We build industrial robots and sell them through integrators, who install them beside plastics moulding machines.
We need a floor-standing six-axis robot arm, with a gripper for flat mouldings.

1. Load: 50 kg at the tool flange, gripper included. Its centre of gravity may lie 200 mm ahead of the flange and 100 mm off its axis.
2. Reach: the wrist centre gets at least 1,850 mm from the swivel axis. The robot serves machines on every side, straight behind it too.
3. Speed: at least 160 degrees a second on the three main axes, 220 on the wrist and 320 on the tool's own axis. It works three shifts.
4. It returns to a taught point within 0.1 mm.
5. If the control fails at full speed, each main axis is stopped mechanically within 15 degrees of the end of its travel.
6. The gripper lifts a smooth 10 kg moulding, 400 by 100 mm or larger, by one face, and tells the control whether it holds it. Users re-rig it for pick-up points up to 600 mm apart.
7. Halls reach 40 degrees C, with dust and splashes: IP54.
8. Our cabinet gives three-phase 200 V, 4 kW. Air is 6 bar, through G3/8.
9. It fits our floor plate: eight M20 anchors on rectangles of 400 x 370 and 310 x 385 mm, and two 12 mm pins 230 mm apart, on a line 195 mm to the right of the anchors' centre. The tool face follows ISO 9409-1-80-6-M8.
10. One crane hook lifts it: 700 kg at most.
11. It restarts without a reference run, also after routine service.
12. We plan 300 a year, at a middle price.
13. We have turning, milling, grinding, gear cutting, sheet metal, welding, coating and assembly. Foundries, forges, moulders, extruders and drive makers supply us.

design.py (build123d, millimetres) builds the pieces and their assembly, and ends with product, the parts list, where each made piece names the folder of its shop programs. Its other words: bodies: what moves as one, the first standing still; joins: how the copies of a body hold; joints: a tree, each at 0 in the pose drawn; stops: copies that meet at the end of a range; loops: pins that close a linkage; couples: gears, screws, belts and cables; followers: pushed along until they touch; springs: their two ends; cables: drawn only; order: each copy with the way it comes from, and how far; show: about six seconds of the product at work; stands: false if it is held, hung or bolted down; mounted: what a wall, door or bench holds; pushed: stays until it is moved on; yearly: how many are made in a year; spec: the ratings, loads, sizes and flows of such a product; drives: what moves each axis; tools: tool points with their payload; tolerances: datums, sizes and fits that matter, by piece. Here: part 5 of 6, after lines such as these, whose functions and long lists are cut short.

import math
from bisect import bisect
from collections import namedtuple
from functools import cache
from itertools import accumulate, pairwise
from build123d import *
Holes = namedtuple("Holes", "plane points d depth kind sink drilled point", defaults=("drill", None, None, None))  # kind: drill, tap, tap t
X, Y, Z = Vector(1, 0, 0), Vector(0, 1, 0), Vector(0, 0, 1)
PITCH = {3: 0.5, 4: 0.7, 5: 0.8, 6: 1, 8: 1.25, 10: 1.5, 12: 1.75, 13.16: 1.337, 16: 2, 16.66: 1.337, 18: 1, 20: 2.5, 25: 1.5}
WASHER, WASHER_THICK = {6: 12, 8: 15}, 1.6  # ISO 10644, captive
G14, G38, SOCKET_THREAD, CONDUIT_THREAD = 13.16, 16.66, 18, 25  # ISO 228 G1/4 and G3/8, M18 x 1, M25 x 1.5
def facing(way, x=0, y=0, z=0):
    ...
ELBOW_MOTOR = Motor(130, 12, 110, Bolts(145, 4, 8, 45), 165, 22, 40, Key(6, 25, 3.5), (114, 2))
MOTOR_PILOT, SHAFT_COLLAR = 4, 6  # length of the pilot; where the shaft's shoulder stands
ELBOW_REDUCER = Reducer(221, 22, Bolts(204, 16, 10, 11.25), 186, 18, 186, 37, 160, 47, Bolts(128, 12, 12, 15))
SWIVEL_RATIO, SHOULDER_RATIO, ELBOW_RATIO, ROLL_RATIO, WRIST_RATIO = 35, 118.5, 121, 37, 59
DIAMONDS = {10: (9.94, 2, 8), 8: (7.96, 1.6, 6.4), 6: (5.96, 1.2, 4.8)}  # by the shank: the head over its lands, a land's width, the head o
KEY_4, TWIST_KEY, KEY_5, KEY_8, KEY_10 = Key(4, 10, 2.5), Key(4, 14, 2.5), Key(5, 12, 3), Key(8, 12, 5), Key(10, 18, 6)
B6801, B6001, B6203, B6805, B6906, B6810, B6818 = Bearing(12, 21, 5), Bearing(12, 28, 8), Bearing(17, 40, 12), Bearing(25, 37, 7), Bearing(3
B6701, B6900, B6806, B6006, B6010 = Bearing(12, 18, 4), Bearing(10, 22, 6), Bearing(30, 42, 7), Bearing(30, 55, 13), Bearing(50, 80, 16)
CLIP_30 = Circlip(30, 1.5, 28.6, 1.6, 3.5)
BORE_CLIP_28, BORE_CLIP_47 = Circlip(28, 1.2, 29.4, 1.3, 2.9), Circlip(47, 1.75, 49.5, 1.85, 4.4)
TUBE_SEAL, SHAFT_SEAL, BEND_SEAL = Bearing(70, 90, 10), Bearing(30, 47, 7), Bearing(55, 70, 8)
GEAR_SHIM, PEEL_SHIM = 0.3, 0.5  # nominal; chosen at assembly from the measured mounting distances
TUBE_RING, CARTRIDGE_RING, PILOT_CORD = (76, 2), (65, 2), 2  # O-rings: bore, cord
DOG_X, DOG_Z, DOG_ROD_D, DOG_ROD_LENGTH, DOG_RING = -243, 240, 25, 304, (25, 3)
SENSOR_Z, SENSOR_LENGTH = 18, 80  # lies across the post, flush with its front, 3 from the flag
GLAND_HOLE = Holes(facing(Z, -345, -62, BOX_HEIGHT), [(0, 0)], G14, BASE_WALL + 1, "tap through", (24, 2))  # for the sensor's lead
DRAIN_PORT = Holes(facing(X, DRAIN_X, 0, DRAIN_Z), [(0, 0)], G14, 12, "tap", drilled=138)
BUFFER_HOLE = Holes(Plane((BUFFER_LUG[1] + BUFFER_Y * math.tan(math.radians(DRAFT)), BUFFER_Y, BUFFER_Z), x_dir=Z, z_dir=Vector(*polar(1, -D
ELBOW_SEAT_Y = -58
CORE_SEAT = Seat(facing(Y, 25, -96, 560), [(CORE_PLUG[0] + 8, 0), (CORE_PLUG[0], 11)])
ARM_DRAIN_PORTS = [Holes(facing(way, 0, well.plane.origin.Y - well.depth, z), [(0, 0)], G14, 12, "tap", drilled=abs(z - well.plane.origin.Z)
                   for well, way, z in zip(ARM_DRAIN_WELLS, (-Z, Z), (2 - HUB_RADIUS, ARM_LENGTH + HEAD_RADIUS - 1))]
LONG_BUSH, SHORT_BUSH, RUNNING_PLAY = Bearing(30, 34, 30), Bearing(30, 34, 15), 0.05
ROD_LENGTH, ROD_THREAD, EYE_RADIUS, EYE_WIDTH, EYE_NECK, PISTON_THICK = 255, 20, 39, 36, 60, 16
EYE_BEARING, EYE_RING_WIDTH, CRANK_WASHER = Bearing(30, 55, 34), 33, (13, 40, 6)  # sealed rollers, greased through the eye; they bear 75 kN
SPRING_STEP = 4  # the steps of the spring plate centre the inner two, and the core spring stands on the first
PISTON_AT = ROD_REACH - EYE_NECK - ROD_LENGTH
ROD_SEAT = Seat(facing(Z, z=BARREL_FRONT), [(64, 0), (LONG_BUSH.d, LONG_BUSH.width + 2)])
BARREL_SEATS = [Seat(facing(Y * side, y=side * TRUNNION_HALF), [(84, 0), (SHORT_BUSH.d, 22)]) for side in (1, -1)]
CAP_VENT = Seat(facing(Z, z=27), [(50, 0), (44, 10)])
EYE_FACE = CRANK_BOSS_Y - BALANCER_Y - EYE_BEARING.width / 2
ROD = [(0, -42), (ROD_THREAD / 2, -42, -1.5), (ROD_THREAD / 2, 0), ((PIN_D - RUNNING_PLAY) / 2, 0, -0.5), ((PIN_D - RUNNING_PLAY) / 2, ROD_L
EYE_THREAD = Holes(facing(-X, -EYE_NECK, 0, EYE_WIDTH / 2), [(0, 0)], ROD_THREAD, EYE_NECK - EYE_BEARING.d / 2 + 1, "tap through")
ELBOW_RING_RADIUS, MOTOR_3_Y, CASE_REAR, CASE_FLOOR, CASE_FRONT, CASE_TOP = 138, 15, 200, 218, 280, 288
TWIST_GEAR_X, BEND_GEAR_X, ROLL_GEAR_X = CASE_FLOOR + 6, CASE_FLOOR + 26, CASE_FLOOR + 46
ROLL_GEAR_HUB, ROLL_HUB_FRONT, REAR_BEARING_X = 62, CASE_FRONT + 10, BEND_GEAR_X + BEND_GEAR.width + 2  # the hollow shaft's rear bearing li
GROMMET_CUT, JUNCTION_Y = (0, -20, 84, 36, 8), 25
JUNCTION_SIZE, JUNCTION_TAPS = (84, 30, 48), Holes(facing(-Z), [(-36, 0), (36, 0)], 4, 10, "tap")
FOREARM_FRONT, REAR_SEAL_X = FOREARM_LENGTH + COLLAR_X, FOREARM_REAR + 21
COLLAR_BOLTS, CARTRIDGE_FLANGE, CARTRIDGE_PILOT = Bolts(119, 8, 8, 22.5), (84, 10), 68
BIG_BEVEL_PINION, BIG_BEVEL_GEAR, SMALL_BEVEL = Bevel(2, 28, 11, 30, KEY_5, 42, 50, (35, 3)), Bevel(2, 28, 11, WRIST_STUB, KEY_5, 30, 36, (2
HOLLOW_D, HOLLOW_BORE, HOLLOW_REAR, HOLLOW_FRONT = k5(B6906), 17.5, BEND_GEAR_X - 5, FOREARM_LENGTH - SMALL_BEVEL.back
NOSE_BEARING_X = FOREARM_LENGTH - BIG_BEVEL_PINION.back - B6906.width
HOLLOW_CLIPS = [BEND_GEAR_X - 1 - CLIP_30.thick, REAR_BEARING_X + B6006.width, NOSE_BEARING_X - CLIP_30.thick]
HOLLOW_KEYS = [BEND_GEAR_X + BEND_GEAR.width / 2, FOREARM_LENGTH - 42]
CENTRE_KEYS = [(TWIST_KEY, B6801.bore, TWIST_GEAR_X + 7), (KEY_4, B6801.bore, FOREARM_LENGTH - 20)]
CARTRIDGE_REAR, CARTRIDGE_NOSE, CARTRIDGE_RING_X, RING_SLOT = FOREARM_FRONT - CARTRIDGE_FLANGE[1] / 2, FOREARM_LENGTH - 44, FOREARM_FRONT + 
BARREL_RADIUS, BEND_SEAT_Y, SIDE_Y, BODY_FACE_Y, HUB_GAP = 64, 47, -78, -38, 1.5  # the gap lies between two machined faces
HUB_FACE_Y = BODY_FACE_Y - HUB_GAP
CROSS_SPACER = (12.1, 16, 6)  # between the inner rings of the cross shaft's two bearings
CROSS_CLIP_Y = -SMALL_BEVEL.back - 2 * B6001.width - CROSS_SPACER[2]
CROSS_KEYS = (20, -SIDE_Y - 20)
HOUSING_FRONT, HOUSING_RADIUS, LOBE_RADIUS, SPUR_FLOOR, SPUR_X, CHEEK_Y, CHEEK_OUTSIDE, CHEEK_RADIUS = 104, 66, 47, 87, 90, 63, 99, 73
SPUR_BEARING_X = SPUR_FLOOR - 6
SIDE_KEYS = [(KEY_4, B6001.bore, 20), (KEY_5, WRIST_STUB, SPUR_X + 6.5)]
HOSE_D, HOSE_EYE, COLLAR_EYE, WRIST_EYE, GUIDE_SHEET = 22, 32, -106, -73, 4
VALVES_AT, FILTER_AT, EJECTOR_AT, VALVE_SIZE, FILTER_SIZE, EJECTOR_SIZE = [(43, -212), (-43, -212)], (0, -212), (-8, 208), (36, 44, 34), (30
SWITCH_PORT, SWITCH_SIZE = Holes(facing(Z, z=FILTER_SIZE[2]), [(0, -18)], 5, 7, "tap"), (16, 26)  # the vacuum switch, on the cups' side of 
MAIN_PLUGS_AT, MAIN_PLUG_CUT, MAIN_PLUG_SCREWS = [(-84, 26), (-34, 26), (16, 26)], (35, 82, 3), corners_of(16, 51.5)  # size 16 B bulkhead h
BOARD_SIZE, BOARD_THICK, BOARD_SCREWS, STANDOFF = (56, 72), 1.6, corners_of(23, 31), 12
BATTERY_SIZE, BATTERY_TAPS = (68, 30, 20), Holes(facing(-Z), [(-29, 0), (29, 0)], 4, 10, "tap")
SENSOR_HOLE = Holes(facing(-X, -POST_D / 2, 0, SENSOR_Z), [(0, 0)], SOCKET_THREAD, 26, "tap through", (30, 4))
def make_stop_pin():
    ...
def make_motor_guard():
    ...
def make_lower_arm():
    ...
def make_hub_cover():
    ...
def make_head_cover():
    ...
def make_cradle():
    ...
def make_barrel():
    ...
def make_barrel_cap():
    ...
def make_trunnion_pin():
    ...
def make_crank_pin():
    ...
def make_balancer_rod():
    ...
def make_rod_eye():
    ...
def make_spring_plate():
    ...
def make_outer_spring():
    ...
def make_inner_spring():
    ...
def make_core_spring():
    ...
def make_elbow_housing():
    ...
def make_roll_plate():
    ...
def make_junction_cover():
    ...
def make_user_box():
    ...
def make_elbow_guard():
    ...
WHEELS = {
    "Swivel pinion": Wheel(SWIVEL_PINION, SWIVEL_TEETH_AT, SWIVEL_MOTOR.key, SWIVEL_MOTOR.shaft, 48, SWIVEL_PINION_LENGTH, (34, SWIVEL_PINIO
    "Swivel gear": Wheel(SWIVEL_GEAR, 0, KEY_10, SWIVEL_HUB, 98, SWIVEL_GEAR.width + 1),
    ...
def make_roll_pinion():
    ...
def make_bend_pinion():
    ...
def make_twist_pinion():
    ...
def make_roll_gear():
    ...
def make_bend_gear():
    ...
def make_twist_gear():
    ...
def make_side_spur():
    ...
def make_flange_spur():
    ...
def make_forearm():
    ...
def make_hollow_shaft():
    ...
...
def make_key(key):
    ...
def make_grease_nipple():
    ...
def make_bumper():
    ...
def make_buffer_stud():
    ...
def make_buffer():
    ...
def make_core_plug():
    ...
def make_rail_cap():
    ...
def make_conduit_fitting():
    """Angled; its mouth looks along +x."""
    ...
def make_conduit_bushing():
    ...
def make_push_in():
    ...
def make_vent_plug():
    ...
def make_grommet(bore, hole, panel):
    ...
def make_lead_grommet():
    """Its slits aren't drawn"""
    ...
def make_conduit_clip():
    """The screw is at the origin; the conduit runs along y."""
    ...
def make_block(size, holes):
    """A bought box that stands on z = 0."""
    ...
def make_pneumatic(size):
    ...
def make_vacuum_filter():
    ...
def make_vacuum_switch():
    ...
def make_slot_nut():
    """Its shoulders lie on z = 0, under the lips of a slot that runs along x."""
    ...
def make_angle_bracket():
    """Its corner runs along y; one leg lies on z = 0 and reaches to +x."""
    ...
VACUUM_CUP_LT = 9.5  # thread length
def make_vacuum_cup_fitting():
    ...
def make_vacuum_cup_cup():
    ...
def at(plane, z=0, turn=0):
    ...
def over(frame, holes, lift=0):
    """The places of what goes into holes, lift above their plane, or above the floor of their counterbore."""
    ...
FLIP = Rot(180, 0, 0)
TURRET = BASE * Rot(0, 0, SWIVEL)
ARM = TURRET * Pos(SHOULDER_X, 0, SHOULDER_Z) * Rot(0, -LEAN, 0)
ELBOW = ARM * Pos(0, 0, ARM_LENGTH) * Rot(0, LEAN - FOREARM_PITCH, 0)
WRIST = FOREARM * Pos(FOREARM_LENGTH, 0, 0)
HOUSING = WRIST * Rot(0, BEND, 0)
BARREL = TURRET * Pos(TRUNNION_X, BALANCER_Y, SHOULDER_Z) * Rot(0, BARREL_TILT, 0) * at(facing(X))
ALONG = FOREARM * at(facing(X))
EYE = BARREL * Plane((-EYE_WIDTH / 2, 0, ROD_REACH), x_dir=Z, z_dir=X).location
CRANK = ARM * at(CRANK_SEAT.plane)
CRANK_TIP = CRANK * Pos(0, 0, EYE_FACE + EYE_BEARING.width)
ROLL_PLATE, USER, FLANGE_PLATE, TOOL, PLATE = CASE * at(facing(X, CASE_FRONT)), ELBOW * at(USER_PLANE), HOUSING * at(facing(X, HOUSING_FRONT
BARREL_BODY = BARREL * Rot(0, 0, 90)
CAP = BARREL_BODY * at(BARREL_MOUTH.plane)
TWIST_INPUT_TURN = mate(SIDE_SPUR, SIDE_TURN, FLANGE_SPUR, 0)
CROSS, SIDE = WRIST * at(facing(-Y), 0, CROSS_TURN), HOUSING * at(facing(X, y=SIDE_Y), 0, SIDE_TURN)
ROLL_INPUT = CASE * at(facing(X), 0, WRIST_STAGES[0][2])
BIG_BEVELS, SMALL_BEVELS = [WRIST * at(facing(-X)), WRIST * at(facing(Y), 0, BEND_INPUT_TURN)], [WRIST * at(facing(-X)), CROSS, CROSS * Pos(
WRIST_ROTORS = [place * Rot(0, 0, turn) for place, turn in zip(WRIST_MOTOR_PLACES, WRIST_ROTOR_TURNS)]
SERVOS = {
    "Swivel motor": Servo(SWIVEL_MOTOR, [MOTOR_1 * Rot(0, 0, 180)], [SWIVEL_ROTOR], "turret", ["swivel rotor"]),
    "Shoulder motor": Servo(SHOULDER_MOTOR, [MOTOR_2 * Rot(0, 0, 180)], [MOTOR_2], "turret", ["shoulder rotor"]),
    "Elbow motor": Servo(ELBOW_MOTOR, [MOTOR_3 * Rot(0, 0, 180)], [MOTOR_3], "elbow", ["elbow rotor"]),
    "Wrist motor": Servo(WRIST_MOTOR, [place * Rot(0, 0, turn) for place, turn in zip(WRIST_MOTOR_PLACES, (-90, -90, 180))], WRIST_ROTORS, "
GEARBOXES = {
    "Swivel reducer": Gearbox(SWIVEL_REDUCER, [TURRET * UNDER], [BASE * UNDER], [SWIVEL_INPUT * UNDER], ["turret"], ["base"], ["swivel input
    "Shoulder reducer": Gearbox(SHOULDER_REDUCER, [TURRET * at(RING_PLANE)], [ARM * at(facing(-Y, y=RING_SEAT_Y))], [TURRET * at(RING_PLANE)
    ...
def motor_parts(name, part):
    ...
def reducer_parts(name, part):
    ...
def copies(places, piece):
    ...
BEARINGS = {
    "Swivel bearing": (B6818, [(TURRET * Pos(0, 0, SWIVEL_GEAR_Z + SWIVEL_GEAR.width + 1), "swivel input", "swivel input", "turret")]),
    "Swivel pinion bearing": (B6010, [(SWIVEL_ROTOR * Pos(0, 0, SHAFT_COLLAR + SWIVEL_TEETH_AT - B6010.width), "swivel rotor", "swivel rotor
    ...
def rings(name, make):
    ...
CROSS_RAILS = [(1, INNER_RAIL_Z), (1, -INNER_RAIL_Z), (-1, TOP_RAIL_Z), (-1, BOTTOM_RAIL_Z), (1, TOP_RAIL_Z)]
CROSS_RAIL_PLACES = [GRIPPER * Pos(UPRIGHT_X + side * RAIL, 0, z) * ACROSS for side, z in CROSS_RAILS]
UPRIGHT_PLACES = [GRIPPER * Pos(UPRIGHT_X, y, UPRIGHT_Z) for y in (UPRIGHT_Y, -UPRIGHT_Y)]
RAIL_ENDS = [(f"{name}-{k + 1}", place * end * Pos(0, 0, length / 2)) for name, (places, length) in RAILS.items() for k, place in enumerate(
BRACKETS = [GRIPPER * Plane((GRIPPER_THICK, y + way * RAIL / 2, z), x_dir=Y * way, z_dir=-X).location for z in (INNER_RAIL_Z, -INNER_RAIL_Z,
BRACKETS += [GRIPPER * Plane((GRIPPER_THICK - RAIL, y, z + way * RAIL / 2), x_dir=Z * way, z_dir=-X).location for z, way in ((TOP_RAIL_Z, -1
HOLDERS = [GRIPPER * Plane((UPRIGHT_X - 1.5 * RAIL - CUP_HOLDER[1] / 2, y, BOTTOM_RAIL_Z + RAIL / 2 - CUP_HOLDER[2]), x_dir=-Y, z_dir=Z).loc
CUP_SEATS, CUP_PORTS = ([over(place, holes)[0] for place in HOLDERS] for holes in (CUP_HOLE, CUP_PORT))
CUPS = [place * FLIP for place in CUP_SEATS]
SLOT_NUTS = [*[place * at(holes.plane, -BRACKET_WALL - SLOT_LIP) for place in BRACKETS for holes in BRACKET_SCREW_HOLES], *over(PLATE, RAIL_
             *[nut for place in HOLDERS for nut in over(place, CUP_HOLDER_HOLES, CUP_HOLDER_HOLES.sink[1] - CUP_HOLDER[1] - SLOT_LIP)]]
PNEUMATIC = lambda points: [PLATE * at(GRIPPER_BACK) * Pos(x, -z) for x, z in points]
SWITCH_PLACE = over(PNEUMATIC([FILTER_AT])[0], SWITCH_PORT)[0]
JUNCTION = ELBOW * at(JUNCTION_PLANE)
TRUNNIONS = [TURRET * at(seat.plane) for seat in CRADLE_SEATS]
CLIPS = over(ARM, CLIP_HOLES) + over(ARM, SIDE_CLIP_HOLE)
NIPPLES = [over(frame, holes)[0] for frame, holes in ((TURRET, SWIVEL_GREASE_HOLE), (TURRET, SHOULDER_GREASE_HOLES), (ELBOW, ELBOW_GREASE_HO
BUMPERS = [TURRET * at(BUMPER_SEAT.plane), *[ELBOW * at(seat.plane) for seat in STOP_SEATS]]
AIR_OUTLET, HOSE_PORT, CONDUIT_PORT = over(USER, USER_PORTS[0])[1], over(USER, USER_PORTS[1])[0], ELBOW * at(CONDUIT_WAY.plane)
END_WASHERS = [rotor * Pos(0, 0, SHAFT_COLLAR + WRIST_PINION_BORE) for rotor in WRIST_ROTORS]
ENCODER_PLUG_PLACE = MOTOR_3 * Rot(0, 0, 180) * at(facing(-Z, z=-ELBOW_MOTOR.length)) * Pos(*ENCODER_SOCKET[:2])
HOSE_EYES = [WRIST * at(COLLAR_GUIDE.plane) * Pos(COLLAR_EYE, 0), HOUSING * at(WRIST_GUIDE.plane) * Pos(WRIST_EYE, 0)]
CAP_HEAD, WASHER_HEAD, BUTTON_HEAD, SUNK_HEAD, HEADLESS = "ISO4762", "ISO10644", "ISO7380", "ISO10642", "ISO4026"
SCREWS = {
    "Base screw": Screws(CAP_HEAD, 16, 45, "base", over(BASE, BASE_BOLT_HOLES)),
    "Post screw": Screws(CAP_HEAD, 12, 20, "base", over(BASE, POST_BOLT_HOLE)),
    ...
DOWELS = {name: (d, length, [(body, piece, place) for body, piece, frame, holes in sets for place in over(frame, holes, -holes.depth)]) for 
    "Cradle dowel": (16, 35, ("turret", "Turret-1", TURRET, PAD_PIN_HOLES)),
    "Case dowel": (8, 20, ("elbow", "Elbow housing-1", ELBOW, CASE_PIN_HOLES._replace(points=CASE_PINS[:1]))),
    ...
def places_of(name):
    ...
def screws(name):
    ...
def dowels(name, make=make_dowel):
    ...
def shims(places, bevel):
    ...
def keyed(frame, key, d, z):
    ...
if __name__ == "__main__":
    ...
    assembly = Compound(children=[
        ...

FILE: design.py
        *motor_parts("Shoulder motor", "seal"),  # Shoulder motor seal
        *motor_parts("Shoulder motor", "brake"),  # Shoulder motor brake
        *motor_parts("Shoulder motor", "encoder"),  # Shoulder motor encoder
        *motor_parts("Shoulder motor", "O-ring"),  # Shoulder motor O-ring
        TURRET * make_motor_guard(),  # Motor guard-1
        ARM * make_lower_arm(),  # Lower arm-1
        ARM * make_hub_cover(),  # Hub cover-1
        ARM * make_head_cover(),  # Head cover-1
        *copies(CLIPS, make_conduit_clip()),  # Conduit clip
        *copies(BUMPERS, make_stop_pin()),  # Stop pin
        *copies(BUMPERS, make_bumper()),  # Bumper
        over(TURRET, BUFFER_HOLE)[0] * make_buffer_stud(),  # Buffer stud-1
        over(TURRET, BUFFER_HOLE)[0] * make_buffer(),  # Buffer-1
        ARM * at(CORE_SEAT.plane) * make_core_plug(),  # Core plug-1
        *copies(NIPPLES, make_grease_nipple()),  # Grease nipple
        *screws("Input gear screw"),  # Input gear screw
        *screws("Shoulder case screw"),  # Shoulder case screw
        *screws("Shoulder motor screw"),  # Shoulder motor screw
        *screws("Motor guard screw"),  # Motor guard screw
        *screws("Hub screw"),  # Hub screw
        *screws("Hub cover screw"),  # Hub cover screw
        *screws("Head cover screw"),  # Head cover screw
        *screws("Clip screw"),  # Clip screw

        # balancer
        TURRET * make_cradle(),  # Cradle-1
        *copies(TRUNNIONS, make_trunnion_pin()),  # Trunnion pin
        BARREL_BODY * make_barrel(),  # Barrel-1
        CAP * make_barrel_cap(),  # Barrel cap-1
        CAP * at(CAP_VENT.plane) * make_vent_plug(),  # Vent plug-1
        *copies([BARREL_BODY * at(seat.plane, -SHORT_BUSH.width) for seat in BARREL_SEATS], make_ring(*SHORT_BUSH, 0.3)),  # Trunnion bush
        BARREL * at(ROD_SEAT.plane, -LONG_BUSH.width) * make_ring(*LONG_BUSH, 0.3),  # Rod bush-1
        BARREL * Pos(0, 0, PISTON_AT) * make_balancer_rod(),  # Balancer rod-1
        BARREL * Pos(0, 0, PISTON_AT) * make_spring_plate(),  # Spring plate-1
        BARREL * Pos(0, 0, PISTON_AT - PISTON_THICK) * FLIP * make_lock_nut(),  # Rod nut-1
        BARREL * Pos(0, 0, PISTON_AT) * make_outer_spring(),  # Outer spring-1
        BARREL * Pos(0, 0, PISTON_AT) * make_inner_spring(),  # Inner spring-1
        BARREL * Pos(0, 0, PISTON_AT + SPRING_STEP) * make_core_spring(),  # Core spring-1
        EYE * make_rod_eye(),  # Rod eye-1
        CRANK * make_crank_pin(),  # Crank pin-1
        CRANK * Pos(0, 0, EYE_FACE + EYE_BEARING.width / 2) * make_roller_inner_ring(),  # Eye bearing inner ring-1
        EYE * Pos(0, 0, EYE_WIDTH / 2) * make_roller_outer_ring(),  # Eye bearing outer ring-1
        CRANK_TIP * make_ring(*CRANK_WASHER),  # Crank washer-1
        *screws("Eye screw"),  # Eye screw
        *screws("Cradle screw"),  # Cradle screw
        *screws("Trunnion screw"),  # Trunnion screw
        *screws("Cap screw"),  # Cap screw
        *screws("Jack hole screw"),  # Jack hole screw
        *screws("Crank screw"),  # Crank screw
        *dowels("Cradle dowel"),  # Cradle dowel
        # axis 3
        ELBOW * make_elbow_housing(),  # Elbow housing-1
        *reducer_parts("Elbow reducer", "case"),  # Elbow reducer case
        *reducer_parts("Elbow reducer", "carrier"),  # Elbow reducer carrier
        *reducer_parts("Elbow reducer", "main bearing"),  # Elbow reducer main bearing
        *reducer_parts("Elbow reducer", "seal"),  # Elbow reducer seal
        *reducer_parts("Elbow reducer", "pilot ring"),  # Elbow reducer pilot ring
        *reducer_parts("Elbow reducer", "disc"),  # Elbow reducer disc
        *reducer_parts("Elbow reducer", "crank"),  # Elbow reducer crank
        *reducer_parts("Elbow reducer", "O-ring"),  # Elbow reducer O-ring
        *copies(GEARBOXES["Elbow reducer"].inputs, make_input_gear(ELBOW_REDUCER, ELBOW_MOTOR, MOTOR_3_Y - ELBOW_SEAT_Y)),  # Elbow reducer input
        *motor_parts("Elbow motor", "frame"),  # Elbow motor frame
        *motor_parts("Elbow motor", "stator"),  # Elbow motor stator
        *motor_parts("Elbow motor", "rotor"),  # Elbow motor rotor
        *motor_parts("Elbow motor", "bearing"),  # Elbow motor bearing
        *motor_parts("Elbow motor", "seal"),  # Elbow motor seal
        *motor_parts("Elbow motor", "brake"),  # Elbow motor brake
        *motor_parts("Elbow motor", "encoder"),  # Elbow motor encoder
        *motor_parts("Elbow motor", "O-ring"),  # Elbow motor O-ring
        ENCODER_PLUG_PLACE * make_encoder_plug(),  # Encoder plug-1
        ELBOW * make_junction_cover(),  # Junction cover-1
        JUNCTION * Pos(0, JUNCTION_Y) * FLIP * make_block(JUNCTION_SIZE, JUNCTION_TAPS),  # Junction block-1
        JUNCTION * make_lead_grommet(),  # Grommet-1
        USER * make_user_box(),  # User box-1
        HOSE_PORT * make_conduit_fitting(),  # Conduit fitting-1
        CONDUIT_PORT * make_conduit_bushing(),  # Conduit bushing-1
        ELBOW * make_elbow_guard(),  # Elbow guard-1
        *screws("Head screw"),  # Head screw
        *screws("Elbow case screw"),  # Elbow case screw
        *screws("Elbow motor screw"),  # Elbow motor screw
        *screws("Junction cover screw"),  # Junction cover screw
        *screws("Junction screw"),  # Junction screw
        *screws("User box screw"),  # User box screw
        *screws("Elbow guard screw"),  # Elbow guard screw
        # axis 4, and the drives of axes 5 and 6
        *motor_parts("Wrist motor", "frame"),  # Wrist motor frame
        *motor_parts("Wrist motor", "stator"),  # Wrist motor stator
        *motor_parts("Wrist motor", "rotor"),  # Wrist motor rotor
        *motor_parts("Wrist motor", "bearing"),  # Wrist motor bearing
        *motor_parts("Wrist motor", "seal"),  # Wrist motor seal
        *motor_parts("Wrist motor", "brake"),  # Wrist motor brake
        *motor_parts("Wrist motor", "encoder"),  # Wrist motor encoder
        *motor_parts("Wrist motor", "O-ring"),  # Wrist motor O-ring
        WRIST_ROTORS[0] * Pos(0, 0, SHAFT_COLLAR) * make_roll_pinion(),  # Roll pinion-1
        WRIST_ROTORS[1] * Pos(0, 0, SHAFT_COLLAR) * make_bend_pinion(),  # Bend pinion-1
        WRIST_ROTORS[2] * Pos(0, 0, SHAFT_COLLAR) * make_twist_pinion(),  # Twist pinion-1
        *copies(END_WASHERS, make_ring(5.3, 22, 3)),  # Pinion washer
        ROLL_PLATE * make_roll_plate(),  # Roll plate-1
        *reducer_parts("Roll reducer", "case"),  # Roll reducer case
        *reducer_parts("Roll reducer", "carrier"),  # Roll reducer carrier
        *reducer_parts("Roll reducer", "main bearing"),  # Roll reducer main bearing
        *reducer_parts("Roll reducer", "seal"),  # Roll reducer seal
        *reducer_parts("Roll reducer", "pilot ring"),  # Roll reducer pilot ring
        *reducer_parts("Roll reducer", "disc"),  # Roll reducer disc
        *reducer_parts("Roll reducer", "O-ring"),  # Roll reducer O-ring
        *copies(GEARBOXES["Roll reducer"].inputs, make_roll_input()),  # Roll reducer input
        ROLL_INPUT * Pos(0, 0, ROLL_HUB_FRONT) * FLIP * make_roll_gear(),  # Roll gear-1
        ALONG * make_forearm(),  # Forearm-1
        WRIST * make_collar_guide(),  # Collar guide-1
        ALONG * make_cartridge(),  # Cartridge-1
        ALONG * Pos(0, 0, CARTRIDGE_RING_X + RING_SLOT / 2) * make_o_ring(CARTRIDGE_RING),  # Cartridge O-ring-1
        *copies([ALONG * Pos(0, 0, CARTRIDGE_REAR + 1), ALONG * Pos(0, 0, REAR_SEAL_X) * FLIP], make_lip_seal(SHAFT_SEAL)),  # Shaft seal
        ALONG * make_hollow_shaft(),  # Hollow shaft-1
        ALONG * make_centre_shaft(),  # Centre shaft-1
        ALONG * Pos(0, 0, CARTRIDGE_REAR - PEEL_SHIM) * make_ring(72, CARTRIDGE_FLANGE[0] - 0.2, PEEL_SHIM),  # Cartridge shim-1
        ALONG * Pos(0, 0, BEND_GEAR_X - 1) * make_bend_gear(),  # Bend gear-1
        ALONG * Pos(0, 0, TWIST_GEAR_X - 1) * make_twist_gear(),  # Twist gear-1
        ALONG * Pos(0, 0, HOLLOW_REAR - GEAR_SHIM) * make_gear_shim(SMALL_BEVEL),  # Hub shim-1
        keyed(ALONG, *CENTRE_KEYS[0]) * make_key(TWIST_KEY),  # Twist key-1
        *copies([ALONG * Pos(0, 0, z) for z in HOLLOW_CLIPS], make_circlip(CLIP_30)),  # Circlip
        ALONG * Pos(0, 0, NOSE_BEARING_X + B6906.width) * make_circlip(BORE_CLIP_47),  # Bore circlip-1
        *copies([*[keyed(ALONG, KEY_5, HOLLOW_D, z) for z in HOLLOW_KEYS], keyed(SIDE, *SIDE_KEYS[1])], make_key(KEY_5)),  # Key
        *copies([keyed(ALONG, *CENTRE_KEYS[1]), *[keyed(CROSS, KEY_4, B6001.bore, z) for z in CROSS_KEYS], keyed(SIDE, *SIDE_KEYS[0])], make_key(KEY_4)),  # Small key
        *rings("Centre shaft bearing", make_inner_ring),  # Centre shaft bearing inner ring
        *rings("Centre shaft bearing", make_ball_cage),  # Centre shaft bearing balls
        *rings("Centre shaft bearing", make_outer_ring),  # Centre shaft bearing outer ring
        *rings("Steady bearing", make_inner_ring),  # Steady bearing inner ring
        *rings("Steady bearing", make_ball_cage),  # Steady bearing balls
        *rings("Steady bearing", make_outer_ring),  # Steady bearing outer ring
        *rings("Roll pinion bearing", make_inner_ring),  # Roll pinion bearing inner ring
        *rings("Roll pinion bearing", make_ball_cage),  # Roll pinion bearing balls
        *rings("Roll pinion bearing", make_outer_ring),  # Roll pinion bearing outer ring
        *rings("Hollow shaft bearing", make_inner_ring),  # Hollow shaft bearing inner ring
        *rings("Hollow shaft bearing", make_ball_cage),  # Hollow shaft bearing balls
        *rings("Hollow shaft bearing", make_outer_ring),  # Hollow shaft bearing outer ring
        *rings("Bend gear bearing", make_inner_ring),  # Bend gear bearing inner ring
        *rings("Bend gear bearing", make_ball_cage),  # Bend gear bearing balls
        *rings("Bend gear bearing", make_outer_ring),  # Bend gear bearing outer ring
        *screws("Wrist motor screw"),  # Wrist motor screw
        *screws("Wrist pinion screw"),  # Wrist pinion screw
        *screws("Roll plate screw"),  # Roll plate screw
        *screws("Roll carrier screw"),  # Roll carrier screw
        *screws("Forearm screw"),  # Forearm screw
        *screws("Collar screw"),  # Collar screw
        *dowels("Case dowel"),  # Case dowel
        *dowels("Case diamond pin", make_diamond_pin),  # Case diamond pin
        *dowels("Collar dowel"),  # Collar dowel
        # axes 5 and 6
        WRIST * make_wrist_body(),  # Wrist body-1
        *reducer_parts("Wrist reducer", "case"),  # Wrist reducer case
        *reducer_parts("Wrist reducer", "carrier"),  # Wrist reducer carrier
        *reducer_parts("Wrist reducer", "main bearing"),  # Wrist reducer main bearing
        *reducer_parts("Wrist reducer", "seal"),  # Wrist reducer seal
        *reducer_parts("Wrist reducer", "pilot ring"),  # Wrist reducer pilot ring
        *reducer_parts("Wrist reducer", "disc"),  # Wrist reducer disc
        *reducer_parts("Wrist reducer", "O-ring"),  # Wrist reducer O-ring
        *copies(GEARBOXES["Wrist reducer"].inputs, make_wrist_input()),  # Wrist reducer input
        BIG_BEVELS[0] * make_bevel(BIG_BEVEL_PINION),  # Bend bevel pinion-1
        BIG_BEVELS[1] * make_bevel(BIG_BEVEL_GEAR),  # Bend bevel gear-1
        *copies(SMALL_BEVELS, make_bevel(SMALL_BEVEL)),  # Twist bevel gear
        *shims(BIG_BEVELS[:1], BIG_BEVEL_PINION),  # Bend pinion shim
        *shims(BIG_BEVELS[1:], BIG_BEVEL_GEAR),  # Bend gear shim
        *shims(SMALL_BEVELS, SMALL_BEVEL),  # Twist gear shim
        CROSS * make_cross_shaft(),  # Cross shaft-1
        CROSS * Pos(0, 0, -CROSS_CLIP_Y) * make_ring(12.1, 16, CROSS_CLIP_Y - SIDE_Y - SMALL_BEVEL.back),  # Shim-1
        CROSS * Pos(0, 0, -CROSS_CLIP_Y) * make_circlip(BORE_CLIP_28),  # Cross circlip-1
        CROSS * Pos(0, 0, SMALL_BEVEL.back + B6001.width) * make_ring(*CROSS_SPACER),  # Bearing spacer-1
        WRIST * at(facing(-Y, y=BODY_FACE_Y)) * make_seal_sleeve(),  # Seal sleeve-1
        HOUSING * at(facing(-Y, y=HUB_FACE_Y)) * make_lip_seal(BEND_SEAL),  # Bend seal-1
        HOUSING * make_bend_housing(),  # Bend housing-1
        HOUSING * make_cheek(),  # Cheek-1
        HOUSING * make_wrist_guide(),  # Wrist guide-1
        *copies(HOSE_EYES, make_grommet(HOSE_D + 4, HOSE_EYE, GUIDE_SHEET)),  # Hose grommet
        SIDE * make_side_shaft(),  # Side shaft-1
        SIDE * Pos(0, 0, SPUR_X) * make_side_spur(),  # Side spur-1
        HOUSING * at(facing(X), SPUR_BEARING_X, TWIST_INPUT_TURN) * make_flange_spur(),  # Flange spur-1
        FLANGE_PLATE * make_flange_plate(),  # Flange plate-1
        TOOL * make_tool_flange(),  # Tool flange-1
        *rings("Small bearing", make_inner_ring),  # Small bearing inner ring
        *rings("Small bearing", make_ball_cage),  # Small bearing balls
        *rings("Small bearing", make_outer_ring),  # Small bearing outer ring
        *rings("Tail bearing", make_inner_ring),  # Tail bearing inner ring
        *rings("Tail bearing", make_ball_cage),  # Tail bearing balls
        *rings("Tail bearing", make_outer_ring),  # Tail bearing outer ring
        *rings("Side bearing", make_inner_ring),  # Side bearing inner ring
        *rings("Side bearing", make_ball_cage),  # Side bearing balls
        *rings("Side bearing", make_outer_ring),  # Side bearing outer ring
        *rings("Spur bearing", make_inner_ring),  # Spur bearing inner ring
        *rings("Spur bearing", make_ball_cage),  # Spur bearing balls
        *rings("Spur bearing", make_outer_ring),  # Spur bearing outer ring
        *rings("Bend bearing", make_inner_ring),  # Bend bearing inner ring
        *rings("Bend bearing", make_ball_cage),  # Bend bearing balls
        *rings("Bend bearing", make_outer_ring),  # Bend bearing outer ring
        *screws("Bend case screw"),  # Bend case screw
        *screws("Cheek carrier screw"),  # Cheek carrier screw
        *screws("Cheek screw"),  # Cheek screw
        *screws("Flange plate screw"),  # Flange plate screw
        *screws("Twist case screw"),  # Twist case screw
        *screws("Wrist guide screw"),  # Wrist guide screw
        *screws("Flange screw"),  # Flange screw
        *screws("Outlet screw"),  # Outlet screw
        *dowels("Wrist dowel", make_diamond_pin),  # Wrist dowel
        *dowels("Plate dowel"),  # Plate dowel
        *dowels("Cheek dowel"),  # Cheek dowel
        *dowels("Tool dowel", make_diamond_pin),  # Tool dowel
        # gripper
        PLATE * make_gripper_plate(),  # Gripper plate-1
        *copies(CROSS_RAIL_PLACES, make_cross_rail()),  # Cross rail
        *copies(UPRIGHT_PLACES, make_upright_rail()),  # Upright rail
        *copies([place for _, place in RAIL_ENDS], make_rail_cap()),  # Rail cap
        *copies(BRACKETS, make_angle_bracket()),  # Angle bracket
        *copies(SLOT_NUTS, make_slot_nut()),  # Slot nut
        *copies(HOLDERS, make_cup_holder()),  # Cup holder
        *copies(CUPS, make_vacuum_cup_fitting()),  # Cup fitting
        *copies(CUPS, make_vacuum_cup_cup()),  # Suction cup
        *copies(CUP_PORTS, make_push_in()),  # Push-in fitting
        *copies(PNEUMATIC(VALVES_AT), make_pneumatic(VALVE_SIZE)),  # Vacuum valve
        *copies(PNEUMATIC([FILTER_AT]), make_vacuum_filter()),  # Vacuum filter
        SWITCH_PLACE * make_vacuum_switch(),  # Vacuum switch-1
        *copies(PNEUMATIC([EJECTOR_AT]), make_pneumatic(EJECTOR_SIZE)),  # Ejector
        *screws("Gripper screw"),  # Gripper screw
        *screws("Rail screw"),  # Rail screw
        *screws("Bracket screw"),  # Bracket screw
        *screws("Cup holder screw"),  # Cup holder screw
        *screws("Valve screw"),  # Valve screw
    ])


# ================================================================ product
def every(name, count=None):
    count = count or len(places_of(name))
    return [f"{name}-{k + 1}" for k in range(count)]


def first(*names):
    return [f"{name}-1" for name in names]


def point(frame, *local):
    return [round(v, 3) for v in (frame * Pos(*local)).position]


def way(frame, direction):
    return [round(v, 6) for v in (frame * Pos(direction)).position - frame.position]


def threads_of(*groups):
    return [{"male": False, "d": holes.d, "pitch": PITCH[holes.d], "from": point(at(holes.plane), x, y, 0), "to": point(at(holes.plane), x, y, -holes.depth)} for holes in groups if "tap" in holes.kind for x, y in holes.points]


def male(d, length, start=0):
    return [{"male": True, "d": d, "pitch": PITCH[d], "from": [0, 0, start], "to": [0, 0, -length]}]


def bought(name, material, finish, grams, **more):
    return {"bought": name, "material": material, "finish": finish, "grams": grams, **more}


BLUE, BLACK, STEEL, ALUMINIUM, RUBBER = "#1f52ad paint", "#171717 paint", "bright steel", "aluminium", "black rubber"
IRON, CAST_ALUMINIUM, GEAR_STEEL, PLATE_ALUMINIUM = "ductile iron", "aluminium A356", "case-hardening steel 16MnCr5", "aluminium 6061-T6"  # the foundry supplies A356 in temper T6
MADE = [
    (IRON, BLUE, ["Base", "Turret", "Lower arm", "Cradle", "Barrel", "Elbow housing"]),
    (CAST_ALUMINIUM, BLUE, ["Barrel cap", "User box", "Forearm", "Wrist body", "Bend housing", "Cheek"]),
    (PLATE_ALUMINIUM, BLUE, ["Roll plate", "Flange plate"]),
    (PLATE_ALUMINIUM, ALUMINIUM, ["Gripper plate", "Cup holder"]),
    ("aluminium 6063-T6", ALUMINIUM, ["Cross rail", "Upright rail"]),
    ("steel DC01", BLUE, ["Connector plate", "Hub cover", "Head cover", "Junction cover", "Collar guide", "Wrist guide"]),
    ("mild steel S235", BLACK, ["Motor guard", "Elbow guard"]),
    ("alloy steel 42CrMo4", STEEL, list(WHEELS)),
    ("alloy steel 42CrMo4", STEEL, ["Crank pin", "Balancer rod", "Hollow shaft", "Centre shaft", "Cross shaft", "Side shaft"]),
    ("alloy steel 42CrMo4", BLUE, ["Trunnion pin"]),
    ("steel C45", STEEL, ["Cable tube", "Spring plate", "Cartridge", "Seal sleeve", "Tool flange", "Stop pin"]),
    ("steel C45", BLUE, ["Rod eye", "Switch post"]),
    ("alloy steel 42CrMo4", "blackened steel", ["Stop dog", "Dog rod"]),
    ("mild steel S235", "zinc steel", ["Crush tube"]),
    ("spring steel", "blackened steel, ground ends", ["Outer spring", "Inner spring", "Core spring"]),
    ("acetal (POM)", "white plastic", ["Tube bush"]),
    ("FR4", "green plastic", ["Battery board"])]
PIECES = {name: {"folder": name.lower().replace(" ", "_"), "material": material, "finish": finish} for material, finish, names in MADE for name in names}
PIECES["Balancer rod"]["threads"] = male(ROD_THREAD, -ROD[0][1], -5) + male(ROD_THREAD, -ROD_LENGTH - 26, ROD_LENGTH + 5)
PIECES["Rod eye"]["threads"] = threads_of(EYE_THREAD)
PIECES["Base"]["threads"] = threads_of(GLAND_HOLE, DRAIN_PORT)
PIECES["Switch post"]["threads"] = threads_of(SENSOR_HOLE)
PIECES["Lower arm"]["threads"] = threads_of(*ARM_DRAIN_PORTS)
SHARES = ["bend rotor with roll", "twist rotor with roll", "twist rotor with bend", "centre shaft with bend", "cross shaft with bend"]
BODIES = {name: [] for name in ("base", "turret", "lower arm", "elbow", "forearm", "bend housing", "flange", "barrel", "rod", "swivel input", "swivel rotor", "shoulder rotor", "elbow rotor", "roll rotor", "bend rotor",
                                "twist rotor", "roll input", "hollow shaft", "centre shaft", "bend input", "cross shaft", "side shaft", "twist input", "stop dog", *SHARES)}


def carry(name, bodies, each=1):
    """Puts the copies of a piece on their bodies, each so many in turn."""
    for k, copy in enumerate(every(name, len(bodies) * each)):
        BODIES[bodies[k // each]].append(copy)


for name, (standard, d, length, body, places) in SCREWS.items():
    PIECES[name] = {"bought": f"{standard} M{d}x{length}", "finish": "blackened steel"}
    if standard == WASHER_HEAD:
        PIECES[name] = bought(f"socket cap screw M{d}x{length}, class 12.9, with captive hardened washer, ISO 10644", "alloy steel 42CrMo4", "blackened steel", round(0.0055 * d * d * (length + 3.4 * d), 1), threads=male(d, length - WASHER_THICK))
    carry(name, body if isinstance(body, list) else [body] * len(places))
for name, (d, length, places) in DOWELS.items():
    PIECES[name] = {"bought": f"ISO2338 {d}x{length}"}
    carry(name, [body for body, *_ in places])
for name, grams in (("Link dowel", 10), ("Case diamond pin", 6.4), ("Wrist dowel", 2.1), ("Tool dowel", 7)):
    d, length, _ = DOWELS[name]
    PIECES[name] = bought(f"diamond locating pin {d} x {length}, shank p6, head {DIAMONDS[d][0]} over its lands, hardened steel", "bearing steel", STEEL, grams)

# name as sold, kilograms
MOTOR_DATA = {"Swivel motor": ("AC servo motor 2.9 kW, 200 V, 9.3 N m, 28 N m peak, 5000 rpm", 13), "Shoulder motor": ("AC servo motor 5.5 kW, 200 V, 35 N m, 88 N m peak, 4000 rpm", 24),
              "Elbow motor": ("AC servo motor 1.8 kW, 200 V, 11.5 N m, 28.7 N m peak, 4000 rpm", 11), "Wrist motor": ("AC servo motor 1 kW, 200 V, 3.2 N m, 11 N m peak, 6000 rpm", 4)}
MOTOR_SHARES = {"frame": (0.22, "aluminium", BLACK), "stator": (0.36, "copper", "copper"), "rotor": (0.2, "steel C45", STEEL), "bearing": (0.02, "bearing steel", STEEL), "brake": (0.15, "mild steel", BLACK), "encoder": (0.03, "PA6-GF30", "black plastic"),
                "seal": (0.001, "rubber NBR", RUBBER)}
for name, servo in SERVOS.items():
    sold, kilograms = MOTOR_DATA[name]
    for part, (share, material, finish) in MOTOR_SHARES.items():
        PIECES[f"{name} {part}"] = bought(f"{sold}, with oil seal, 24 V spring brake and absolute encoder", material, finish, round(1000 * share * kilograms))
        still = [servo.on] * len(servo.places) * (1 + (part == "bearing"))
        carry(f"{name} {part}", servo.bodies if part == "rotor" else still[:3] + SHARES[:3] if (name, part) == ("Wrist motor", "bearing") else still)
    PIECES[f"{name} rotor"]["threads"] = threads_of(shaft_thread(servo.motor))
    PIECES[f"{name} O-ring"] = {"bought": "ORING {}x{}".format(*servo.motor.ring)}
    carry(f"{name} O-ring", [servo.on] * len(servo.places))

# name as sold, grams of each part
REDUCER_DATA = {"Swivel reducer": (f"hollow cycloidal reducer, size 200, {SWIVEL_RATIO} to 1, 1960 N m", (12900, 20000, 1600, 70, 4, 3400, 570, 1500)), "Shoulder reducer": (f"cycloidal reducer, size 320, {SHOULDER_RATIO} to 1, 3136 N m", (11000, 18200, 1500, 60, 3, 3500, 760, 750)),
                "Elbow reducer": (f"cycloidal reducer, size 125, {ELBOW_RATIO} to 1, 1225 N m", (4200, 5600, 390, 20, 2, 1500, 310, 370)), "Roll reducer": (f"hollow cycloidal reducer, size 42, {ROLL_RATIO} to 1, 412 N m, tilting moment 1660 N m", (2400, 1600, 135, 11, 1.5, 560, 0, 840)),
                "Wrist reducer": (f"compact cycloidal reducer, size 25, {WRIST_RATIO} to 1, 245 N m", (1250, 970, 75, 4, 1, 340, 0, 150))}
REDUCER_PARTS = {"case": 1, "carrier": 1, "main bearing": 2, "seal": 1, "pilot ring": 1, "disc": 2, "crank": 3, "input": 1}


def unit(name, k=0):
    """The copies that come as one bought motor or reducer; a loose input gear goes onto its motor."""
    apart = {"Swivel reducer": None, "Shoulder reducer": "input", "Elbow reducer": "input"}.get(name, "crank")
    counts = {part: 1 + (part == "bearing") for part in MOTOR_SHARES} if name in SERVOS else {part: n for part, n in REDUCER_PARTS.items() if part != apart}
    return [f"{name} {part}-{k * n + i + 1}" for part, n in counts.items() for i in range(n)]


for name, box in GEARBOXES.items():
    sold, masses = REDUCER_DATA[name]
    for (part, count), grams in zip(REDUCER_PARTS.items(), masses):
        if grams:
            material, finish = ("rubber NBR", RUBBER) if part in ("seal", "pilot ring") else ("bearing steel", BLUE if part == "case" else STEEL)
            PIECES[f"{name} {part}"] = bought(sold, material, finish, grams)
            carry(f"{name} {part}", box.ins if part == "input" else box.outs if part in ("carrier", "disc", "crank") else box.on, count)
    PIECES[f"{name} case"]["threads"] = threads_of(case_holes(box.reducer))
    PIECES[f"{name} carrier"]["threads"] = threads_of(output_holes(box.reducer))
    PIECES[f"{name} O-ring"] = {"bought": "ORING {}x{}".format(*OUT_RINGS[box.reducer])}
    carry(f"{name} O-ring", box.outs)

BEARING_DATA = {B6801: ("6801-2RS C3", 6), B6001: ("6001 C3", 20), B6203: ("6203", 64), B6805: ("6805 C3", 21), B6906: ("6906-2RS C3", 45), B6810: ("6810 C4", 50), B6818: ("6818", 280), B6701: ("6701-2RS C3", 3),
                B6900: ("6900 C3", 9), B6806: ("6806 C3", 25), B6006: ("6006, creep-free, with two O-rings in its outer ring", 115), B6010: ("6010", 260)}  # number, grams; their seals and O-rings aren't drawn
BEARING_PARTS = {"inner ring": 0.36, "balls": 0.12, "outer ring": 0.52}
for name, (bearing, places) in BEARINGS.items():
    number, grams = BEARING_DATA[bearing]
    for k, (part, share) in enumerate(BEARING_PARTS.items()):
        PIECES[f"{name} {part}"] = bought("deep groove ball bearing {}, {} x {} x {}".format(number, *bearing), "bearing steel", STEEL, round(share * grams, 1))
        carry(f"{name} {part}", [place[k + 1] for place in places])


def clip_entry(clip):
    kind = "shaft circlip DIN 471" if clip.groove < clip.d else "bore circlip DIN 472"
    return bought(f"{kind} {clip.d} x {clip.thick}, groove {clip.groove} x {clip.slot}", "spring steel", "blackened spring steel", round(0.02 * clip.d * clip.wide * clip.thick, 1), flexible=True)


def bevel_entry(bevel, grams):
    return bought(f"hardened mitre gear, module {bevel.module}, {bevel.teeth} teeth, bore {bevel.bore} with keyway", GEAR_STEEL, STEEL, grams)


def shim_entry(bevel, grams):
    return bought("precision shim ring {} x {} x {}".format(*shim_size(bevel)) + ", notched for a key" * (bevel == BIG_BEVEL_GEAR), "spring steel", STEEL, grams)


BUSH_STRIP = "mild steel strip with sintered bronze and PTFE lining"
ROLLER_BEARING = "sealed full complement cylindrical roller bearing NNF 5006 C3, {} x {} x {}, C 57 kN, C0 75 kN".format(*EYE_BEARING)
HARNESS_CLAMP, BUFFER = "two-part strain relief clamp for cables of 28, 20, 15, 7 and 7", "polyurethane stop buffer 40 x 25, 90 Shore A, stud M10 x 16"
CUP, TERMINAL = "ribbed suction cup 80 mm, nitrile, G1/4 male, open bore, 270 N pull and 205 N sideways", "insulated crimp ring terminal M6, 10 mm2"
THIN_NUT = bought("thin lock nut for sensors, M18 x 1, brass", "brass", "nickel", 8, threads=threads_of(Holes(facing(Z, z=4), [(0, 0)], SOCKET_THREAD, 4, "tap")))
# the other bought pieces, with the body of each copy
OTHERS = {
    "Main plug": (bought("modular bulkhead connector, size 16 B, keyed, 500 V, four modules of 40 A, 20 A or signal pins", "aluminium A380", "grey paint", 190), ["base"] * len(MAIN_PLUGS_AT)),
    "User socket": (bought("keyed round socket, 24 pins, M18 x 1", "brass", "nickel", 45, threads=male(SOCKET_THREAD, 14)), ["base", "elbow"]),
    "Socket cap": (bought("push-on dust cap 22", "TPE", "#b3261e plastic", 4), ["elbow"]),
    "Air bulkhead": (bought("bulkhead air fitting, G3/8 female, M18 x 1", "brass", "nickel", 45, threads=male(SOCKET_THREAD, 16) + threads_of(Holes(facing(Z, z=18), [(0, 0)], G38, 13, "tap"))), ["base", "elbow"]),

    "Air plug": (bought("taper screw plug DIN906 R3/8, steel, hexagon socket 8", "mild steel S235", "blackened steel", 13.6, threads=male(G38, 10)), ["elbow"]),  # shuts the spare outlet; drawn without its taper
    "Drain plug": (bought("taper screw plug DIN906 R1/4, steel, hexagon socket 7", "mild steel S235", "blackened steel", 8, threads=male(G14, 10)), ["base", "lower arm", "lower arm"]),
    "Socket nut": (THIN_NUT, ["base"] * 2),
    "Earth terminal": (bought(TERMINAL, "copper, tinned", "tin", 2.8), SCREWS["Earth screw"].body),
    "Terminal sleeve": (bought(TERMINAL, "pvc", "yellow plastic", 0.35), SCREWS["Earth screw"].body),
    "Serrated washer": (bought("serrated lock washer DIN 6798 A 6.4", "spring steel", "zinc steel", 0.35), SCREWS["Earth screw"].body),
    "Harness clamp body": (bought(HARNESS_CLAMP, "PA6", "black plastic", 70), ["base"]),
    "Harness clamp cap": (bought(HARNESS_CLAMP, "PA6", "black plastic", 70), ["base"]),
    "Harness seal": (bought("slit sealing insert, hole 76, gripping cables of 28, 20, 15, 7 and 7", "rubber NBR", RUBBER, 80), ["turret"]),
    "Dog O-ring": ({"bought": "ORING {}x{}".format(*DOG_RING)}, ["stop dog"]),
    "Stop pad": (bought("polyurethane buffer washer 25 x 36 x 3, 90 Shore A", "polyurethane rubber", RUBBER, 2), ["base"] * 2),
    "Tube O-ring": ({"bought": "ORING {}x{}".format(*TUBE_RING)}, ["base"]),
    "Cartridge O-ring": ({"bought": "ORING {}x{}".format(*CARTRIDGE_RING)}, ["forearm"]),
    "Standoff": (bought(f"round spacer M3 x {STANDOFF}, tapped through", "brass", "nickel", 2, threads=threads_of(Holes(facing(Z, z=STANDOFF), [(0, 0)], 3, STANDOFF, "tap"))), ["base"] * 4),
    "Battery pack": (bought("encoder backup pack 3.6 V, 7.2 Ah, primary cells with protection fuse and keyed plug", "ABS", "black plastic", 70, threads=threads_of(BATTERY_TAPS)), ["base"]),
    "Overrun sensor": (bought("inductive safety proximity sensor M18 x 1, flush, 24 V, 5 mm, on while it sees steel", "brass", "nickel", 80, threads=male(SOCKET_THREAD, SENSOR_LENGTH)), ["base"]),
    "Sensor nut": (THIN_NUT, ["base"]),
    "Sensor gland": (bought("cable gland G1/4, IP68, for cables of 3 to 6", "PA6", "black plastic", 5, threads=male(G14, 8)), ["base"]),
    "Encoder plug": (bought("keyed angled encoder plug, 10 pins", "PA6", "#e8e4d0 plastic", 35), ["elbow"]),
    "Circlip": (clip_entry(CLIP_30), ["hollow shaft"] * len(HOLLOW_CLIPS)),
    "Bore circlip": (clip_entry(BORE_CLIP_47), ["forearm"]),
    "Cross circlip": (clip_entry(BORE_CLIP_28), ["forearm"]),
    "Tube seal": (bought("rotary shaft seal 70 x 90 x 10, type A, nbr", "rubber NBR", RUBBER, 55), ["turret"]),
    "Shaft seal": (bought("rotary shaft seal 30 x 47 x 7, type A, nbr", "rubber NBR", RUBBER, 15), ["forearm"] * 2),
    "Bend seal": (bought("rotary shaft seal 55 x 70 x 8, type A, nbr", "rubber NBR", RUBBER, 24), ["bend housing"]),
    "Swivel washer": (bought("thick washer 8.4 x 30 x 4", "steel C45", "blackened steel", 20), ["swivel rotor"]),
    "Pinion washer": (bought("thick washer 5.3 x 22 x 3", "steel C45", "blackened steel", 8), SERVOS["Wrist motor"].bodies),
    "Shim": (bought("support washer DIN 988, 12 x 16 x 2", "spring steel", STEEL, 1.3), ["cross shaft"]),
    "Bearing spacer": (bought("ground spacer ring 12 x 16 x 6", "steel C45", STEEL, 4), ["cross shaft"]),
    "Hub shim": (shim_entry(SMALL_BEVEL, 0.15), ["centre shaft"]),
    "Cartridge shim": (bought("peelable shim ring 72 x 83.8 x 0.5", "stainless steel 304", STEEL, 5.6), ["forearm"]),
    "Bend pinion shim": (shim_entry(BIG_BEVEL_PINION, 0.6), ["hollow shaft"]),
    "Bend gear shim": (shim_entry(BIG_BEVEL_GEAR, 0.4), ["bend input"]),
    "Twist gear shim": (shim_entry(SMALL_BEVEL, 0.15), ["centre shaft", "cross shaft", "cross shaft", "side shaft"]),
    "Key": (bought("parallel key DIN6885 A 5 x 5 x 12, steel C45", "steel C45", STEEL, 2.2), ["hollow shaft", "hollow shaft", "side shaft"]),
    "Small key": (bought("parallel key DIN6885 A 4 x 4 x 10, steel C45", "steel C45", STEEL, 1.2), ["centre shaft", "cross shaft", "cross shaft", "side shaft"]),
    "Twist key": (bought("parallel key DIN6885 A 4 x 4 x 14, steel C45", "steel C45", STEEL, 1.7), ["centre shaft"]),
    "Conduit clip": (bought("lined conduit clip 35, opening, 20 wide, M6", "zinc steel", "blackened steel", 26), ["lower arm"] * len(CLIPS)),
    "Bumper": (bought("polyurethane buffer sleeve 30 x 64 x 36, 90 Shore A", "polyurethane rubber", RUBBER, 110), ["turret", "elbow", "elbow"]),
    "Buffer stud": (bought(BUFFER, "mild steel", "zinc steel", 29, threads=male(BUFFER_HOLE.d, 16)), ["turret"]),
    "Buffer": (bought(BUFFER, "polyurethane rubber", RUBBER, 35), ["turret"]),
    "Core plug": (bought("cup core plug DIN 443, 36", "mild steel", "blackened steel", 14), ["lower arm"]),
    "Rail cap": (bought("push-in end cap for profile 40 x 40, slot 8", "PA6", "dark grey plastic", 7), ["flange"] * len(RAIL_ENDS)),
    "Grease nipple": (bought("lubricating nipple M6 with cone head", "mild steel", "zinc steel", 2.5, threads=male(6, 5.5)), ["turret", "turret", "elbow", "elbow", "forearm", "bend housing", "rod"]),
    "Vent plug": (bought("vented hole plug 44", "TPE", "dark grey plastic", 10), ["barrel"]),
    "Trunnion bush": (bought("wrapped composite bush 30 x 34 x 15", BUSH_STRIP, "tin-plated steel", 23), ["barrel"] * 2),
    "Rod bush": (bought("wrapped composite bush 30 x 34 x 30", BUSH_STRIP, "tin-plated steel", 45), ["barrel"]),
    "Eye bearing inner ring": (bought(ROLLER_BEARING, "bearing steel", STEEL, 110), ["lower arm"]),
    "Eye bearing outer ring": (bought(ROLLER_BEARING, "bearing steel", STEEL, 240), ["rod"]),
    "Crank washer": (bought("thick washer {} x {} x {}".format(*CRANK_WASHER), "steel C45", "blackened steel", 53), ["lower arm"]),
    "Rod nut": ({"bought": "ISO7040 M20"}, ["rod"]),
    "Junction block": (bought("keyed modular harness connector, 500 V, 6 poles of 40 A, 18 of 20 A, 48 signal poles and a pneumatic module", "PBT-GF30 V0", "grey plastic", 120, threads=threads_of(JUNCTION_TAPS)), ["elbow"]),
    "Grommet": (bought("slit multi-cable grommet, IP54, cut-out 84 x 36, panel 3, bores 13, 3 x 8 and 5 x 6", "rubber NBR", RUBBER, 23), ["elbow"]),
    "Hose grommet": (bought("cable grommet, hole 32, bore 26, panel 4", "rubber NBR", RUBBER, 4), ["forearm", "bend housing"]),
    "Conduit bushing": (bought("slit cable bushing, hole 40, bore 35, 27 long", "rubber NBR", RUBBER, 13), ["elbow"]),
    "Conduit fitting": (bought("swivelling conduit fitting, 90 degrees, M25 x 1.5", "PA6", "black plastic", 24, threads=male(CONDUIT_THREAD, 10)), ["elbow"]),
    "Bend bevel pinion": (bevel_entry(BIG_BEVEL_PINION, 210), ["hollow shaft"]),
    "Bend bevel gear": (bevel_entry(BIG_BEVEL_GEAR, 170), ["bend input"]),
    "Twist bevel gear": (bevel_entry(SMALL_BEVEL, 42), ["centre shaft", "cross shaft", "cross shaft", "side shaft"]),
    "Angle bracket": (bought("die-cast angle bracket 40 x 40 for profile, slot 8", "aluminium A380", "grey paint", 55), ["flange"] * len(BRACKETS)),
    "Slot nut": (bought("T-slot nut for profile, slot 8, M8, steel", "mild steel", "zinc steel", 12, threads=threads_of(Holes(facing(Z, z=1.2), [(0, 0)], 8, 7.6, "tap"))), ["flange"] * len(SLOT_NUTS)),
    "Cup fitting": (bought(CUP, "brass", "nickel", 25.2, threads=male(G14, -VACUUM_CUP_LT)), ["flange"] * 3),
    "Suction cup": (bought(CUP, "nitrile rubber", "#23283a rubber", 27.98, flexible=True), ["flange"] * 3),
    "Push-in fitting": (bought("push-in fitting G1/4, hose 8", "brass", "nickel", 16, threads=male(G14, 7)), ["flange"] * 3),
    "Vacuum valve": (bought("solenoid valve 2/2, normally closed, vacuum to 7 bar, 24 V, 2 W", "aluminium", ALUMINIUM, 130), ["flange"] * 2),
    "Vacuum filter": (bought("in-line vacuum filter with distributor and gauge port M5", "PC", "grey plastic", 70, threads=threads_of(SWITCH_PORT)), ["flange"]),
    "Vacuum switch": (bought("electronic vacuum sensor M5, 24 V, PNP, set to 0.55 bar below ambient", "PC", "grey plastic", 12, threads=male(SWITCH_PORT.d, 5)), ["flange"]),
    "Ejector": (bought("compact vacuum ejector with valve, non-return valve and a throttled blow-off outlet, 24 V, 6 bar", "aluminium", "dark grey paint", 210), ["flange"])}
for name, (entry, bodies) in OTHERS.items():
    PIECES[name] = entry
    carry(name, bodies)
for body, names in {
        "base": first("Base", "Cable tube", "Connector plate", "Battery board", "Switch post", "Dog rod", "Tube bush") + every("Crush tube", 2), "stop dog": first("Stop dog"),
        "turret": first("Turret", "Motor guard", "Cradle", "Stop pin") + every("Trunnion pin", 2),
        "lower arm": first("Lower arm", "Hub cover", "Head cover", "Crank pin"),
        "elbow": first("Elbow housing", "Roll plate", "Junction cover", "User box", "Elbow guard") + every("Stop pin", 3)[1:],
        "forearm": first("Forearm", "Collar guide", "Cartridge", "Wrist body", "Seal sleeve"),
        "bend housing": first("Bend housing", "Cheek", "Flange plate", "Wrist guide"),
        "flange": first("Tool flange", "Gripper plate") + every("Cup holder", len(HOLDERS)) + every("Cross rail", len(CROSS_RAILS)) + every("Upright rail", 2),
        "barrel": first("Barrel", "Barrel cap", "Outer spring", "Inner spring", "Core spring"), "rod": first("Balancer rod", "Rod eye", "Spring plate"),
        "swivel input": first("Swivel gear"), "swivel rotor": first("Swivel pinion"), "roll rotor": first("Roll pinion"), "bend rotor": first("Bend pinion"), "twist rotor": first("Twist pinion"),
        "roll input": first("Roll gear"), "hollow shaft": first("Hollow shaft", "Bend gear"), "centre shaft": first("Centre shaft", "Twist gear"),
        "cross shaft": first("Cross shaft"), "side shaft": first("Side shaft", "Side spur"), "twist input": first("Flange spur")}.items():
    BODIES[body] = names + BODIES[body]

# the piece of each turning body that the inner rings of its bearings are pressed onto
SHAFTS = {"swivel input": "Swivel reducer input-1", "swivel rotor": "Swivel pinion-1", "roll rotor": "Roll pinion-1", "hollow shaft": "Hollow shaft-1", "centre shaft": "Centre shaft-1",
          "cross shaft": "Cross shaft-1", "side shaft": "Side shaft-1", "twist input": "Flange spur-1"}
PRESSED = [
    ("Crank pin-1", "Lower arm-1"), ("Trunnion bush-1", "Barrel-1"), ("Trunnion bush-2", "Barrel-1"), ("Rod bush-1", "Barrel-1"),
    ("Eye bearing outer ring-1", "Rod eye-1"), ("Eye bearing inner ring-1", "Crank pin-1"),
    *zip(every("Stop pin", 3), first("Turret", "Elbow housing", "Elbow housing")), *zip(every("Bumper", 3), every("Stop pin", 3)), *[(pad, "Dog rod-1") for pad in every("Stop pad", 2)], ("Conduit bushing-1", "Elbow housing-1"),
    ("Harness seal-1", "Turret-1"), ("Core plug-1", "Lower arm-1"), *[(f"Rail cap-{k + 1}", rail) for k, (rail, _) in enumerate(RAIL_ENDS)],
    ("Tube seal-1", "Turret-1"), ("Shaft seal-1", "Cartridge-1"), ("Shaft seal-2", "Forearm-1"), ("Bend seal-1", "Bend housing-1"), ("Socket cap-1", "User socket-2"), ("Encoder plug-1", "Elbow motor encoder-1"),
    ("Bend bevel pinion-1", "Hollow shaft-1"), ("Bend bevel gear-1", "Wrist reducer input-1"), ("Flange spur-1", "Wrist reducer input-2"),
    ("Twist bevel gear-1", "Centre shaft-1"), ("Twist bevel gear-2", "Cross shaft-1"), ("Twist bevel gear-3", "Cross shaft-1"), ("Twist bevel gear-4", "Side shaft-1"),
    ("Roll gear-1", "Roll reducer input-1"), ("Bend gear-1", "Hollow shaft-1"), ("Twist gear-1", "Centre shaft-1"), ("Side spur-1", "Side shaft-1"), ("Bend bearing outer ring-1", "Bend housing-1"),
    *[(f"{name} inner ring-{k + 1}", SHAFTS[body]) for name, (_, places) in BEARINGS.items() for k, (_, body, *_) in enumerate(places) if body in SHAFTS],
    *[(copy, piece) for name, dowel in DOWELS.items() for copy, (_, piece, _) in zip(every(name), dowel[2])]]
BONDED = [("Side bearing outer ring-1", "Bend housing-1"), ("Seal sleeve-1", "Wrist body-1"), *[(copy, "Hollow shaft-1") for name in ("Steady", "Centre shaft") for copy in every(f"{name} bearing outer ring", 2)]]


def shared(*names, on, frame, axis):
    """The hinges of one shaft's shares, one on the other."""
    return [hinge(name, under, name, frame, axis) for under, name in zip((on, *names), names)]


def hinge(name, on, moves, frame, axis, limits=None, pose=0):
    return {"name": name, "type": "hinge", "on": on, "moves": moves, "at": point(frame, 0, 0, 0), "axis": way(frame, axis), **({"range": [v - pose for v in limits]} if limits else {})}
